**Product**

A long-handled telescoping gage: a T-shaped hand tool for deep bores. Its head spreads to touch both walls, is locked from the far end of the handle, then drawn out and read with an outside micrometer.

**Who needs it and why**

Machinists and toolroom inspectors who size bores too deep for a normal gage or caliper.

**Measuring**

- Range 12.7 to 19.0 mm; the neighbouring gages in our set cover the sizes on either side.
- Works 250 mm down a bore, with all controls outside it.
- Measures within 6 mm of the floor of a blind bore.
- Presses on the walls with 0.5 to 4 N.
- Repeats within 0.01 mm in practised hands.
- Read between flat 6.5 mm micrometer anvils.

**Locking**

- With 50 N mm of finger torque, each tip holds 5 N without slipping.
- Frees within half a turn.

**Size and mass**

- Overall length 330 mm at most, to fit a tool-chest drawer.
- Mass 50 g at most, so that the hand can feel the walls.

**Abuse and environment**

- Survives 70 N pushed on either tip, 150 N mm on the lock, and being released in free air.
- Used daily on walls up to 45 HRC, among coolant, oil and sweaty hands.
- Can be opened for cleaning and oiling.

**Business**

- 3,000 a year.
- Factory cost aim: 25 euros.
- We are a mid-sized maker of hand measuring tools, with sheet-metal work, moulding, milling, turning, grinding, heat treatment and assembly. Suppliers offer castings, forgings, plating, springs, fasteners, and bar and tube in most metals.

---

**What a 12.7 mm bore leaves room for**

The head must enter 12.7 mm and open to 19.0 mm. I set the stops at 12.5 and 19.2 mm, so the stroke is 6.7 mm. Tips must touch at their centres, so their radius must be below 6.35 mm; I take 6 mm. The working loads are a light spring, 5 N from a micrometer and 50 N mm at the lock. The abuse loads are 70 N on a tip and 150 N mm on the lock.

**Getting 6.7 mm of stroke from a short head**

1. *Two nested plungers, both moving.*
   - Two plungers end to end would each have at most 6.35 mm when shut. After 3.15 mm of travel, at most 3.2 mm would still be guided.
   - One moving tip would need the whole 6.3 mm stroke, and would put the handle 3.15 mm off centre in a 19 mm bore.
   - Nested tubes can each use nearly the full width. Both are 11.4 mm long and move 3.35 mm. Fully open, the outer one keeps about 7 mm in its sleeve.

2. *A lip for the thin plunger.* Fully open, the inner plunger overlaps the outer by only 3.6 mm. A lip at the sleeve's end gives it a second bearing, about 7 mm from its inner end.

3. *One spring inside both.* It pushes the closed ends apart, so both tips press equally. It has 45 active coils of 0.18 mm wire, 1.35 mm outside and 25 mm free, with a rate of 0.144 N/mm. Compressed 7.5 mm when open and 14.2 mm when shut, it gives 1.1 and 2.05 N. A headed wire guide keeps it straight where the outer plunger's bore is much wider than the coil.

**Locking from 285 mm away**

4. *Clamp across the plungers.* A push at right angles to their travel doesn't drive the tips along the measured size. A pin presses the inner plunger against the outer, and the outer against the sleeve, so one push holds both.

5. *A separate pin, not the rod's own end.* A rod that turned in the groove would rub its floor, and removing the knob would release the plungers. The pin stays in the head, keys both plungers and stops them. Its 3.17 mm collar can't pass the handle's 2.4 mm bore.

6. *A fine screw at the knob.* M3.5 x 0.35 has a lead angle of 2 degrees, well below its friction angle, so it stays tight. With an effective friction of 0.2 at the thread, the rod's end included, 50 N mm / (1.64 mm x 0.235) gives 130 N. With friction of 0.1 on two faces, each plunger holds about 26 N. The handle's titanium thread may rub harder: at 0.4 the push is still 70 N, and each plunger holds 14 N.

7. *A rod held by the handle.* A free, pin-ended rod of 2.1 mm diameter and 263 mm length buckles near 28 N. The 2.4 mm bore holds it within 0.15 mm a side over nearly all its length, so it can carry the 130 N.

**A handle that is light, hollow and thin**

8. *Titanium alloy tube, 6.5 mm outside and 2.4 mm inside.* If only the knurled end is held, 70 N on a tip acts 238 mm away. A 4.6 mm steel tube would weigh about 26 g, but would see nearly 2,400 MPa at the knurl's floor and stay bent. A 6 mm steel tube with the same bore would weigh about 51 g, over the limit for the whole gage. Annealed Ti-6Al-4V sees 730 MPa, yields at 828 MPa and weighs about 34 g. It leaves 3.1 mm a side in the smallest bore. Drilling bar would mean a hole 116 diameters deep; the cost aim rules that out.

9. *Plain pilot first, thread behind.* The neck's first 3.5 mm are plain, to take a 4.6 mm pilot turned on the tube. M4.5 x 0.35 lies deeper. Its root has a section modulus of about 5.8 mm³; a 0.75 mm pitch would leave about 3.6. The handle seats dry on the socket's floor, so it can be unscrewed for cleaning. Its shoulder stays 0.3 mm off the neck, so that only the floor seats it.

**A ball crossed by a sleeve**

10. *Two pieces.* Ball and neck turn about one axis, the sleeve about another. Made apart, both are cheap lathe work. The sleeve is pressed through the 9.2 mm ball. Its ends lie on a 12.3 mm sphere, inside the shut tips, so they can't touch the wall first.

**Making 3,000 a year**

Volume and cost favour turning from bar over shaped dies.

- **Head, sleeve and knob:** free-cutting steel 11SMnPb30, turned and satin chromed. The sleeve is drilled and honed after pressing, because the fit closes its thin bore. Socket and sleeve bore are masked from the chrome.
- **Plungers:** tool steel O1, turned, milled, hardened to 58 HRC and ground. The outer one's blind bore needs a run-out for the wheel.
- **Lock pin:** O1, turned and hardened, with collar and nose face ground.
- **Handle:** annealed Ti-6Al-4V tube, sawn, turned down at the neck end, cut-knurled, threaded and left bare.
- **Lock rod:** straightened C45 wire, cut and turned at its seat.
- **Spring guide:** C10C wire, headed in one blow.
- **Spring:** coiled to our drawing, with closed ends.

No finished catalogue parts are used. We buy bar, tube, wire, springs, chrome plating, retaining compound and ISO VG 68 slideway oil.

**Putting it together**

1. Press the sleeve into the head to a depth stop; drill, hone and plate them together.
2. Oil the plungers. Put the spring in the inner one and the guide in the spring, then slide the outer one over.
3. Slide the set into the sleeve, thin plunger first, until both tracks show down the neck.
4. Holding the tips in against the spring, feed in the lock pin by its tail, which stands 7.3 mm out of the neck.
5. Screw the handle home dry at 0.6 N m.
6. Bond the rod into the knob, feed it down the handle and screw the knob in.
7. Check range, return and holding in a ring gage.

**Check against the brief**

- **Range:** met, 12.5 to 19.2 mm.
- **250 mm depth:** met; the knob starts 285.9 mm from the tips' axis.
- **Blind floor:** met; the ball reaches 4.6 mm past the axis.
- **Wall force:** met, 1.1 to 2.05 N.
- **Repeatability:** to be tested. Long fits have 0.03 mm of play and the lip has 0.06 mm, more at the tolerance limits. The lock takes up this play before the size is read.
- **Micrometer:** met; the domed tips are 5.27 and 3.87 mm across, smaller than the anvils.
- **Holding 5 N:** met by calculation. If the inner plunger touches the lip, up to half the clamp force bypasses the outer one, which still holds 13 N, or 7 N if the thread's friction reaches 0.4.
- **Freeing:** met by calculation after a 50 N mm lock. Rod and handle spring back about 0.06 mm and the play adds up to 0.06 mm: about 125 degrees of knob.
- **Length:** met, 300 mm.
- **Mass:** met, about 49 g: handle 34.2, rod 7.1, the rest 7.3.
- **70 N on a tip:** to be tested with the head held; not fully shown if only the handle's knurled end is held. At its front edge, 70 N x 238 mm / 22.9 mm³ gives 730 MPa at the knurl's floor, and the titanium alloy yields at 828 MPa. A hold 271 mm from the tips would reach that, and the cut knurl's notches aren't in the sum; both must be worked out before release, and the knurl or tube changed if they govern. The rod bends with the handle and sees about 375 MPa, below the yield of drawn C45. The pin's tail sees about 260 MPa; the press fit is estimated to hold 260 N.
- **150 N mm on the lock:** to be tested. The titanium handle's lock and neck threads must be tested for galling too. Thrust is about 390 N, or 460 N if the effective friction falls to 0.165. The rod's seat sees about 240 MPa, but the groove's 0.45 mm floor needs proof, and so does the unhardened rod's end, where the pin's 1 mm face presses with 586 MPa (460 N / 0.785 mm²).
- **Release in free air:** to be tested. Each plunger brings about 5 mJ to the pin, and the blow is estimated at 250 N. The 1.05 x 0.69 mm bridge behind the outer slot is a weak point; oil must damp the snap.
- **Hard walls:** met, with tips at 58 HRC.
- **Coolant and sweat:** to be tested; tips and inner parts are bare steel and rely on their oil film. If they rust, they must be made of hardened stainless steel.
- **Opening for cleaning:** met; knob and handle unscrew.
- **Cost:** not costed. Lathe work and one spring serve it; the titanium tube works against it, and its price must be found first.

Two more weaknesses stay open. The head floats between its stops and is centred by hand, so the repeatability test must include heads off centre. With the head held, about 14 N sideways at the knob brings the neck's thin wall to yield (400 MPa x 10 mm³ / 284 mm), unless the pilot helps; the root of the handle's thread would bear 17 N (828 MPa x 5.8 mm³ / 281 mm). The slim neck and its small thread must be made stronger, or the buyer asked whether so low a limit will do.

design.py (build123d, millimetres) builds the pieces and their assembly, and ends with product, the parts list, where each made piece names the folder of its shop programs. Its other words: bodies: what moves as one, the first standing still; joins: how the copies of a body hold; joints: a tree, each at 0 in the pose drawn; after: joints that move first; holds_by: the pair that keeps a setting, or hand, or load; stops: copies that meet at the end of a range; followers: pushed along until they touch; springs: their two ends; order: each copy with the way it comes from, and how far; show: about six seconds of the product at work; stands: false if it is held, hung or bolted down; comes_out: pulls right out; pushed: stays until it is moved on; yearly: how many are made in a year; spec: the ratings, loads, sizes and flows of such a product; tolerances: datums, sizes and fits that matter, by piece.

FILE: design.py
"""Long-handled telescoping gage, 12.7 to 19 mm.

A spring drives two nested plungers apart. The knob screws a rod against a pin,
whose nose keys both plungers, ends their travel and clamps them in the sleeve.
"""

from math import atan, degrees, pi, sin, sqrt

from build123d import *


LENGTH = 300
SPAN_OPEN = 19.2
SPAN_SHUT = 12.5  # tips pressed right in, to enter the smallest bore
TRAVEL = (SPAN_OPEN - SPAN_SHUT) / 2  # of each plunger
EDGE, CHAMFER = 0.1, 0.2
PLAY = 0.03  # comes off the plungers, the pin's collar and the pilots of sleeve and handle
RUN_OUT_W, RUN_OUT = 2, 0.1  # undercut for hone or wheel at the blind end of a bore: width, oversize

# Head and sleeve
BALL_D, BLEND_R = 9.2, 2
NECK_D, NECK_END = 5.6, 12.5
NECK_THREAD, NECK_PITCH = 4.5, 0.35  # M4.5 x 0.35 to DIN 13
NECK_BORE = NECK_THREAD - NECK_PITCH
SOCKET_FLOOR = 5  # +-0.04 from the plungers' axis; the handle's end seats on it
SOCKET_L = NECK_END - SOCKET_FLOOR
NECK_TAPPED = SOCKET_L - 1.5 * NECK_PITCH
MOUTH_L = 3.5  # the socket's unthreaded mouth, where the handle's pilot takes the bending
SLEEVE_D = 6.2
SLEEVE_SPAN = 12.3  # both ends lie on a sphere of this size, which stays inside the shut tips
PRESS, SLEEVE_SEAT_L = 0.03, 7  # the sleeve's interference, and its length within the ball

# Plungers and spring
OUTER_D, INNER_D = 5.3, 3.9
TIP_R = 6  # less than the radius of the smallest bore
PLUNGER_L, OUTER_DEPTH = 11.4, 10.5
LIP_D = INNER_D + PLAY  # guides the inner plunger, and just lets the lock press both plungers onto the sleeve
LIP_Z = SPAN_SHUT / 2 - PLUNGER_L  # +-0.05 as pressed in; this face of the lip stops the outer plunger
POCKET_D, POCKET_DEPTH = 1.5, 10.7  # seats the spring in one plunger and its guide in the other
SPRING_D, WIRE_D, COILS, SPRING_FREE = 1.35, 0.18, 45, 25  # 1.1 N open and 2.1 N shut
GUIDE_D, GUIDE_L, GUIDE_HEAD_H = 0.8, 10, 0.3  # keeps the spring straight in the outer plunger
POCKET_Y = SPAN_OPEN / 2 - PLUNGER_L + POCKET_DEPTH
SPRING_L = 2 * POCKET_Y - GUIDE_HEAD_H

# Knob and handle
KNOB_D, KNOB_L, KNOB_CHAMFER = 6, 9.5, 0.3
KNOB_X = LENGTH - BALL_D / 2 - KNOB_L
GAP = 1.2  # stays open when the knob is tight
SCREW_D, SCREW_PITCH, SCREW_L = 3.5, 0.35, 8  # ISO M3.5 x 0.35
SCREW_ROOT_D, RELIEF_W = 3, 1.1  # relief behind that thread
HANDLE_D, PILOT_D = 6.5, 4.6
SHOULDER_GAP = 0.3  # between handle and neck, as the handle seats on the socket's floor
HANDLE_L = KNOB_X - GAP - NECK_END
HANDLE_BORE, TAP_DRILL_D, HANDLE_DRILLED, HANDLE_TAPPED = 2.4, 3.2, 10, 9
PILOT_L = MOUTH_L - 2 * NECK_PITCH  # in the neck's mouth; the thread runs out before it, with no relief
DOG_D, DOG_L = 3.9, 1  # the handle's plain end, which reaches past the neck's thread

# Diamond knurls: teeth round the piece, pitch along it
KNOB_TEETH, KNOB_PITCH = 20, 1.5
GRIP_TEETH, GRIP_PITCH = 22, 1.25
GRIP_DIAMONDS = 37
GRIP_L = GRIP_DIAMONDS * GRIP_PITCH
KNURL_DEPTH, KNURL_FLAT, KNURL_FLANK = 0.15, 0.1, 35

# Lock
GROOVE_FLOOR = 1.2  # +-0.02 from the plungers' axis
COLLAR_TOP = 3.6  # +-0.02 from the face of the pin's nose
PIN_LIFT = SOCKET_FLOOR - GROOVE_FLOOR - COLLAR_TOP  # 0.12 to 0.28, in a groove 0.73 deep
NOSE_D, NOSE_L, NOSE_LEAD, NOSE_ROOT_R = 1.5, 1.7, 0.15, 0.6
COLLAR_D, COLLAR_L = 3.2, 0.7  # a cone leads it into the neck
TAIL_D, TAIL_L, TAIL_ROOT_R = 2, 15, 0.3  # to fit the pin by; it flexes when the plungers snap open
TAIL_END_D = 1  # smaller than the nose's face, so that the rod doesn't turn the pin
PIN_L = COLLAR_TOP + TAIL_L
SIDE_HOLE_D = 3  # in the sleeve, well clear of the pin
TRACK_W, TRACK_START = 1.6, PLUNGER_L - (SPAN_OPEN + NOSE_D) / 2  # slot and groove
GROOVE_L = TRAVEL + NOSE_D
SLOT_L = GROOVE_L + 0.2  # the lip is met first
ROD_D, SEAT_D, SEAT_DEPTH, SEAT_L, SEAT_LEAD = 2.1, 2, 5, 6, 0.8
BOND = 0.03  # room for retaining compound, off the diameter of the rod's seat
ROD_X = GROOVE_FLOOR + PIN_L
ROD_L = KNOB_X - SCREW_L + SEAT_DEPTH - ROD_X
LOCKED = -360 * PLAY / SCREW_PITCH  # degrees of the knob past first touch, which take up the plungers' play
FREE = LOCKED + 180

AXIS_Z = BALL_D / 2
UP = (Align.CENTER, Align.CENTER, Align.MIN)
DOWN = (Align.CENTER, Align.CENTER, Align.MAX)
FREE_CUTTING, TOOL_STEEL = "free-cutting steel 11SMnPb30", "tool steel O1"
ROD_STEEL, GUIDE_STEEL = "steel C45", "cold-heading steel C10C"
TUBE_ALLOY = "titanium alloy Ti-6Al-4V"


def rims(piece, z):
    """The circular edges at height z, smallest first."""
    circles = piece.edges().filter_by(GeomType.CIRCLE)
    return circles.filter_by_position(Axis.Z, z - 0.01, z + 0.01).sort_by(SortBy.RADIUS)


def knurled(blank, d, start, length, teeth, pitch):
    """The blank with a band of diamonds, each standing where a right-hand and a left-hand ridge cross."""
    helix = atan(pi * (d - 2 * KNURL_DEPTH) / (teeth * pitch))
    width, height = (pitch - KNURL_FLAT) * sin(helix), KNURL_DEPTH + KNURL_FLAT / 2
    with BuildPart() as diamond:
        for hand, mode in ((1, Mode.ADD), (-1, Mode.INTERSECT)):
            with BuildSketch(Plane.XY.rotated((0, hand * degrees(helix), 0))), Locations((0, d / 2)):
                Trapezoid(width, height, KNURL_FLANK, align=(Align.CENTER, Align.MAX))
            extrude(amount=pitch, both=True, mode=mode)
    margin = length % pitch / 2  # the half diamonds at the band's ends are left out
    rows = [Location((0, 0, start + margin + i * pitch / 2), (0, 0, i * 180 / teeth))
            for i in range(1, 2 * int(length / pitch))]
    with BuildPart() as piece:
        add(blank)
        with BuildSketch(Plane.XY.offset(start)):  # the grooves' floors lie on a prism
            Circle(d)
            RegularPolygon(d / 2 - KNURL_DEPTH, 2 * teeth, mode=Mode.SUBTRACT)
        extrude(amount=length, mode=Mode.SUBTRACT)
        with Locations(rows), PolarLocations(0, teeth):
            add(diamond)
    return piece.part


def make_head():
    with BuildPart() as head:
        Sphere(BALL_D / 2)
        Cylinder(NECK_D / 2, NECK_END, align=UP)
        fillet(head.edges(Select.NEW), BLEND_R)
        with Locations(Plane.XZ):
            Hole(SLEEVE_D / 2)  # the sleeve runs right through
        with Locations((0, 0, NECK_END)):
            CounterBoreHole(NECK_BORE / 2, NECK_THREAD / 2, NECK_TAPPED, SOCKET_L)
            Hole(PILOT_D / 2, MOUTH_L)
            Hole(COLLAR_D / 2, NECK_END)  # guides the lock pin
        chamfer(rims(head, NECK_END), EDGE)
    return head.part


def make_sleeve():
    with BuildPart() as sleeve:
        Cylinder((SLEEVE_D - PLAY) / 2, SLEEVE_SPAN)
        with Locations((0, 0, SLEEVE_SEAT_L / 2)):
            Cylinder((SLEEVE_D + PRESS) / 2, SLEEVE_SPAN, align=DOWN)
        Sphere(SLEEVE_SPAN / 2, mode=Mode.INTERSECT)
        Hole(LIP_D / 2)
        with Locations((0, 0, LIP_Z)):
            Cylinder(OUTER_D / 2, SLEEVE_SPAN, align=UP, mode=Mode.SUBTRACT)
            Cylinder((OUTER_D + RUN_OUT) / 2, RUN_OUT_W, align=UP, mode=Mode.SUBTRACT)
        mouths = sleeve.edges().sort_by(Axis.Z)
        chamfer([mouths[0], mouths[-1]], EDGE)
        with BuildSketch(Plane.YZ):
            Circle(SIDE_HOLE_D / 2)
        extrude(amount=SLEEVE_D, mode=Mode.SUBTRACT)
    return sleeve.part


def plunger(d, track_l):
    """Open at z = 0 and domed at the tip, with a spring pocket and a closed track for the pin's nose."""
    r = (d - PLAY) / 2
    rim = PLUNGER_L - TIP_R + sqrt(TIP_R**2 - r**2)
    with BuildPart() as body:
        with BuildSketch(Plane.YZ):
            with BuildLine():
                Polyline((0, PLUNGER_L), (0, 0), (r, 0), (r, rim))
                RadiusArc((0, PLUNGER_L), (r, rim), TIP_R)
            make_face()
        revolve()
        chamfer(rims(body, 0), EDGE)
        Cylinder(POCKET_D / 2, POCKET_DEPTH, align=UP, mode=Mode.SUBTRACT)
        with BuildSketch(Plane.YZ.offset(GROOVE_FLOOR)), Locations((0, TRACK_START + track_l / 2)):
            SlotOverall(track_l, TRACK_W, rotation=90)
        extrude(amount=r, mode=Mode.SUBTRACT)
    return body.part


def make_outer_plunger():
    with BuildPart() as outer:
        add(plunger(OUTER_D, SLOT_L))
        Cylinder(INNER_D / 2, OUTER_DEPTH, align=UP, mode=Mode.SUBTRACT)  # opens the track into a slot
        with Locations((0, 0, OUTER_DEPTH)):
            Cylinder((INNER_D + RUN_OUT) / 2, RUN_OUT_W, align=DOWN, mode=Mode.SUBTRACT)
    return outer.part


def make_inner_plunger():
    return plunger(INNER_D, GROOVE_L)


def make_spring():
    with BuildPart() as spring:
        Cylinder(SPRING_D / 2, SPRING_L, align=UP)  # a coil of music wire with closed ends
        Hole(SPRING_D / 2 - WIRE_D)
    return spring.part


def make_spring_guide():
    with BuildPart() as guide:
        Cylinder(GUIDE_D / 2, GUIDE_L, align=UP)
        Cylinder(SPRING_D / 2, GUIDE_HEAD_H, align=UP)  # the spring holds this head in its pocket
    return guide.part


def make_lock_pin():
    nose, collar, tail = NOSE_D / 2, (COLLAR_D - PLAY) / 2, TAIL_D / 2
    with BuildPart() as pin:
        with BuildSketch(Plane.XZ):
            Polygon((0, 0), (nose, 0), (nose, NOSE_L), (collar, COLLAR_TOP - COLLAR_L), (collar, COLLAR_TOP),
                    (tail, COLLAR_TOP), (tail, PIN_L), (0, PIN_L), align=None)
        revolve()
        chamfer(rims(pin, 0), NOSE_LEAD)
        chamfer(rims(pin, PIN_L), tail - TAIL_END_D / 2)
        fillet(rims(pin, NOSE_L), NOSE_ROOT_R)
        fillet(rims(pin, COLLAR_TOP)[0], TAIL_ROOT_R)
    return pin.part


def make_handle():
    with BuildPart() as handle:
        with Locations((0, 0, SHOULDER_GAP)):
            Cylinder(HANDLE_D / 2, HANDLE_L - SHOULDER_GAP, align=UP)
        chamfer(handle.edges().filter_by(GeomType.CIRCLE), CHAMFER)
        with Locations((0, 0, SHOULDER_GAP)):
            Cylinder((PILOT_D - PLAY) / 2, PILOT_L + SHOULDER_GAP, align=DOWN)
        Cylinder(NECK_THREAD / 2, SOCKET_L - DOG_L, align=DOWN)
        chamfer(rims(handle, DOG_L - SOCKET_L), (NECK_THREAD - DOG_D) / 2)
        Cylinder(DOG_D / 2, SOCKET_L, align=DOWN)
        Hole(HANDLE_BORE / 2)  # supports the rod against buckling along its whole length
        chamfer(rims(handle, -SOCKET_L)[0], EDGE)
        with Locations((0, 0, HANDLE_L)):
            CounterBoreHole(TAP_DRILL_D / 2, SCREW_D / 2, HANDLE_TAPPED, HANDLE_DRILLED)
    return knurled(handle.part, HANDLE_D, HANDLE_L - GRIP_L, GRIP_L, GRIP_TEETH, GRIP_PITCH)


def make_lock_rod():
    with BuildPart() as rod:
        Cylinder(ROD_D / 2, ROD_L - SEAT_L, align=UP)
        Cylinder((SEAT_D - BOND) / 2, ROD_L, align=UP)
        chamfer(rims(rod, 0), CHAMFER)
        chamfer(rims(rod, ROD_L), CHAMFER, SEAT_LEAD, reference=rod.faces().sort_by(Axis.Z)[-1])
    return rod.part


def make_knob():
    with BuildPart() as knob:
        Cylinder(KNOB_D / 2, KNOB_L, align=UP)
        chamfer(knob.edges().filter_by(GeomType.CIRCLE), KNOB_CHAMFER)
        Cylinder(SCREW_ROOT_D / 2, RELIEF_W, align=DOWN)
        with Locations((0, 0, -SCREW_L)):
            Cylinder(SCREW_D / 2, SCREW_L - RELIEF_W, align=UP)
            Cylinder(SEAT_D / 2, SEAT_DEPTH, align=UP, mode=Mode.SUBTRACT)  # the rod bears on its floor
        chamfer(rims(knob, -SCREW_L)[-1], (SCREW_D - SCREW_ROOT_D) / 2)
    return knurled(knob.part, KNOB_D, 0, KNOB_L, KNOB_TEETH, KNOB_PITCH)


if __name__ == "__main__":
    assembly = Compound(children=[
        Location((0, 0, AXIS_Z), (0, 90, 0)) * make_head(),  # Head-1
        Location((0, 0, AXIS_Z), (-90, 0, 0)) * make_sleeve(),  # Sleeve-1
        Location((0, SPAN_OPEN / 2 - PLUNGER_L, AXIS_Z), (-90, 0, 0)) * make_outer_plunger(),  # Outer plunger-1
        Location((0, PLUNGER_L - SPAN_OPEN / 2, AXIS_Z), (90, 0, 0)) * make_inner_plunger(),  # Inner plunger-1
        Location((0, -POCKET_Y, AXIS_Z), (-90, 0, 0)) * make_spring(),  # Spring-1
        Location((0, POCKET_Y, AXIS_Z), (90, 0, 0)) * make_spring_guide(),  # Spring guide-1
        Location((GROOVE_FLOOR, 0, AXIS_Z), (0, 90, 0)) * make_lock_pin(),  # Lock pin-1
        Location((NECK_END, 0, AXIS_Z), (0, 90, 0)) * make_handle(),  # Handle-1
        Location((ROD_X, 0, AXIS_Z), (0, 90, 0)) * make_lock_rod(),  # Lock rod-1
        Location((KNOB_X, 0, AXIS_Z), (0, 90, 0)) * make_knob(),  # Knob-1
    ])

NECK_SIZE, SCREW_SIZE = {"d": NECK_THREAD, "pitch": NECK_PITCH}, {"d": SCREW_D, "pitch": SCREW_PITCH}
product = {
    "name": "Long-handled telescoping gage, 12.7 to 19 mm",
    "yearly": 3000,
    "pieces": {
        "Head": {"folder": "head", "material": FREE_CUTTING, "finish": "satin chrome", "threads": [
            {"male": False, **NECK_SIZE, "from": [0, 0, NECK_END - MOUTH_L], "to": [0, 0, NECK_END - NECK_TAPPED]}]},
        "Sleeve": {"folder": "sleeve", "material": FREE_CUTTING, "finish": "satin chrome"},
        "Outer plunger": {"folder": "outer_plunger", "material": TOOL_STEEL, "finish": "polished steel"},
        "Inner plunger": {"folder": "inner_plunger", "material": TOOL_STEEL, "finish": "polished steel"},
        "Spring": {"folder": "spring", "material": "spring steel", "finish": "steel"},
        "Spring guide": {"folder": "spring_guide", "material": GUIDE_STEEL, "finish": "steel"},
        "Lock pin": {"folder": "lock_pin", "material": TOOL_STEEL, "finish": "steel"},
        "Handle": {"folder": "handle", "material": TUBE_ALLOY, "finish": "titanium", "threads": [
            {"male": True, **NECK_SIZE, "from": [0, 0, DOG_L - SOCKET_L], "to": [0, 0, -PILOT_L]},
            {"male": False, **SCREW_SIZE, "from": [0, 0, HANDLE_L], "to": [0, 0, HANDLE_L - HANDLE_TAPPED]}]},
        "Lock rod": {"folder": "lock_rod", "material": ROD_STEEL, "finish": "steel"},
        "Knob": {"folder": "knob", "material": FREE_CUTTING, "finish": "satin chrome", "threads": [
            {"male": True, **SCREW_SIZE, "from": [0, 0, -SCREW_L], "to": [0, 0, -RELIEF_W]}]},
    },
    "bodies": {"frame": ["Head-1", "Sleeve-1", "Handle-1"], "knob": ["Knob-1", "Lock rod-1"], "pin": ["Lock pin-1"],
               "outer": ["Outer plunger-1", "Spring guide-1"], "inner": ["Inner plunger-1"]},
    "joins": [
        ["Sleeve-1", "Head-1", "press"],
        ["Lock rod-1", "Knob-1", "glue"],  # retaining compound; the floor of the hole takes the thrust
    ],
    "joints": [
        {"name": "lock", "type": "screw", "on": "frame", "moves": "knob", "at": [KNOB_X, 0, AXIS_Z], "axis": [1, 0, 0],
         "pitch": SCREW_PITCH, "comes_out": True,
         "range": [LOCKED, 360 * (SCREW_L - GAP) / SCREW_PITCH]},  # 0.05 N m winds it 70 degrees further
        {"name": "pin", "type": "slide", "on": "frame", "moves": "pin", "at": [ROD_X, 0, AXIS_Z], "axis": [1, 0, 0],
         "range": [-PLAY, PIN_LIFT]},  # the pin is also free to turn
        {"name": "outer", "type": "slide", "on": "frame", "moves": "outer", "at": [0, 0, AXIS_Z], "axis": [0, -1, 0],
         "range": [0, TRAVEL], "after": {"lock": FREE},
         "holds_by": ["Inner plunger-1", "Outer plunger-1"]},  # both shift by their play onto the sleeve
        {"name": "inner", "type": "slide", "on": "frame", "moves": "inner", "at": [0, 0, AXIS_Z], "axis": [0, 1, 0],
         "range": [0, TRAVEL], "after": {"lock": FREE},  # it runs in the sleeve's lip and the outer plunger's bore
         "holds_by": ["Lock pin-1", "Inner plunger-1"]},
    ],
    "followers": [{"joint": "pin", "between": ["Lock pin-1", "Lock rod-1"], "pushed": True}],
    "stops": [
        {"joint": "pin", "at": -PLAY, "between": ["Lock pin-1", "Inner plunger-1"]},
        {"joint": "pin", "at": PIN_LIFT, "between": ["Lock pin-1", "Handle-1"]},
        {"joint": "outer", "at": 0, "between": ["Outer plunger-1", "Lock pin-1"]},
        {"joint": "outer", "at": TRAVEL, "between": ["Outer plunger-1", "Sleeve-1"]},
        *[{"joint": "inner", "at": end, "between": ["Inner plunger-1", "Lock pin-1"]} for end in (0, TRAVEL)],
    ],
    "springs": [{"copy": "Spring-1", "from": ["inner", [0, -POCKET_Y, AXIS_Z]],
                 "to": ["outer", [0, POCKET_Y - GUIDE_HEAD_H, AXIS_Z]]}],
    "order": [
        {"put": ["Head-1"]},
        {"put": ["Sleeve-1"], "from": [0, -1, 0], "travel": SLEEVE_SPAN},  # to a depth stop, then drilled and honed
        {"group": "plungers", "steps": [  # wet with ISO VG 68 slideway oil, which damps their snap
            {"put": ["Inner plunger-1"]},
            {"put": ["Spring-1"], "from": [0, 1, 0], "travel": PLUNGER_L},
            {"put": ["Spring guide-1"], "from": [0, 1, 0], "travel": PLUNGER_L},
            {"put": ["Outer plunger-1"], "from": [0, 1, 0], "travel": PLUNGER_L}]},
        {"put": ["@plungers"], "from": [0, 1, 0], "travel": SPAN_OPEN},  # turned until both tracks show down the neck
        {"put": ["Lock pin-1"], "from": [1, 0, 0], "travel": NECK_END},  # by its tail; once home it keeps both in
        {"put": ["Handle-1"], "from": [1, 0, 0], "travel": TAIL_L},  # screwed home dry at 0.6 N m
        {"group": "lock screw", "steps": [
            {"put": ["Knob-1"]},
            {"put": ["Lock rod-1"], "from": [-1, 0, 0], "travel": SEAT_L}]},
        {"put": ["@lock screw"], "from": [1, 0, 0], "travel": KNOB_X},  # screwed in at the end
    ],
    "show": [
        {"move": {"lock": FREE}, "seconds": 0.7},
        {"move": {"outer": TRAVEL, "inner": TRAVEL}, "seconds": 1},  # squeezed shut
        {"move": {"lock": LOCKED}, "seconds": 0.7},  # to enter the bore
        {"move": {"lock": FREE}, "seconds": 0.7},
        {"move": {"outer": TRAVEL / 2, "inner": TRAVEL / 2}, "seconds": 0.6},  # out to the bore, centred by hand
        {"move": {"lock": LOCKED}, "seconds": 1},  # to be measured
        {"move": {"lock": FREE}, "seconds": 0.7},
        {"move": {"outer": 0, "inner": 0}, "seconds": 0.6},
    ],
    "tolerances": {  # the sleeve's seat stays tight in the head's H7 hole at both limits
        "Sleeve": {"features": [{"at": [0, (SLEEVE_D + PRESS) / 2, 0], "size": "js8"}]}},
    "stands": False,  # a hand tool
    "spec": {
        "size": [LENGTH, SPAN_OPEN, BALL_D],
        "grams": 49,
        "work": [{"drive": side, "by": "finger", "out": side, "travel": (19 - 12.7) / 2} for side in ("outer", "inner")],
        "loads": [{"on": "Outer plunger-1", "newtons": 5, "way": [0, -1, 0]},  # a micrometer across the tips
                  {"on": "Inner plunger-1", "newtons": 5, "way": [0, 1, 0]},
                  {"joint": "outer", "newtons": 70},  # finger and thumb at full force
                  {"joint": "inner", "newtons": 70},
                  {"joint": "lock", "newton_metres": 0.15}],
    },
}
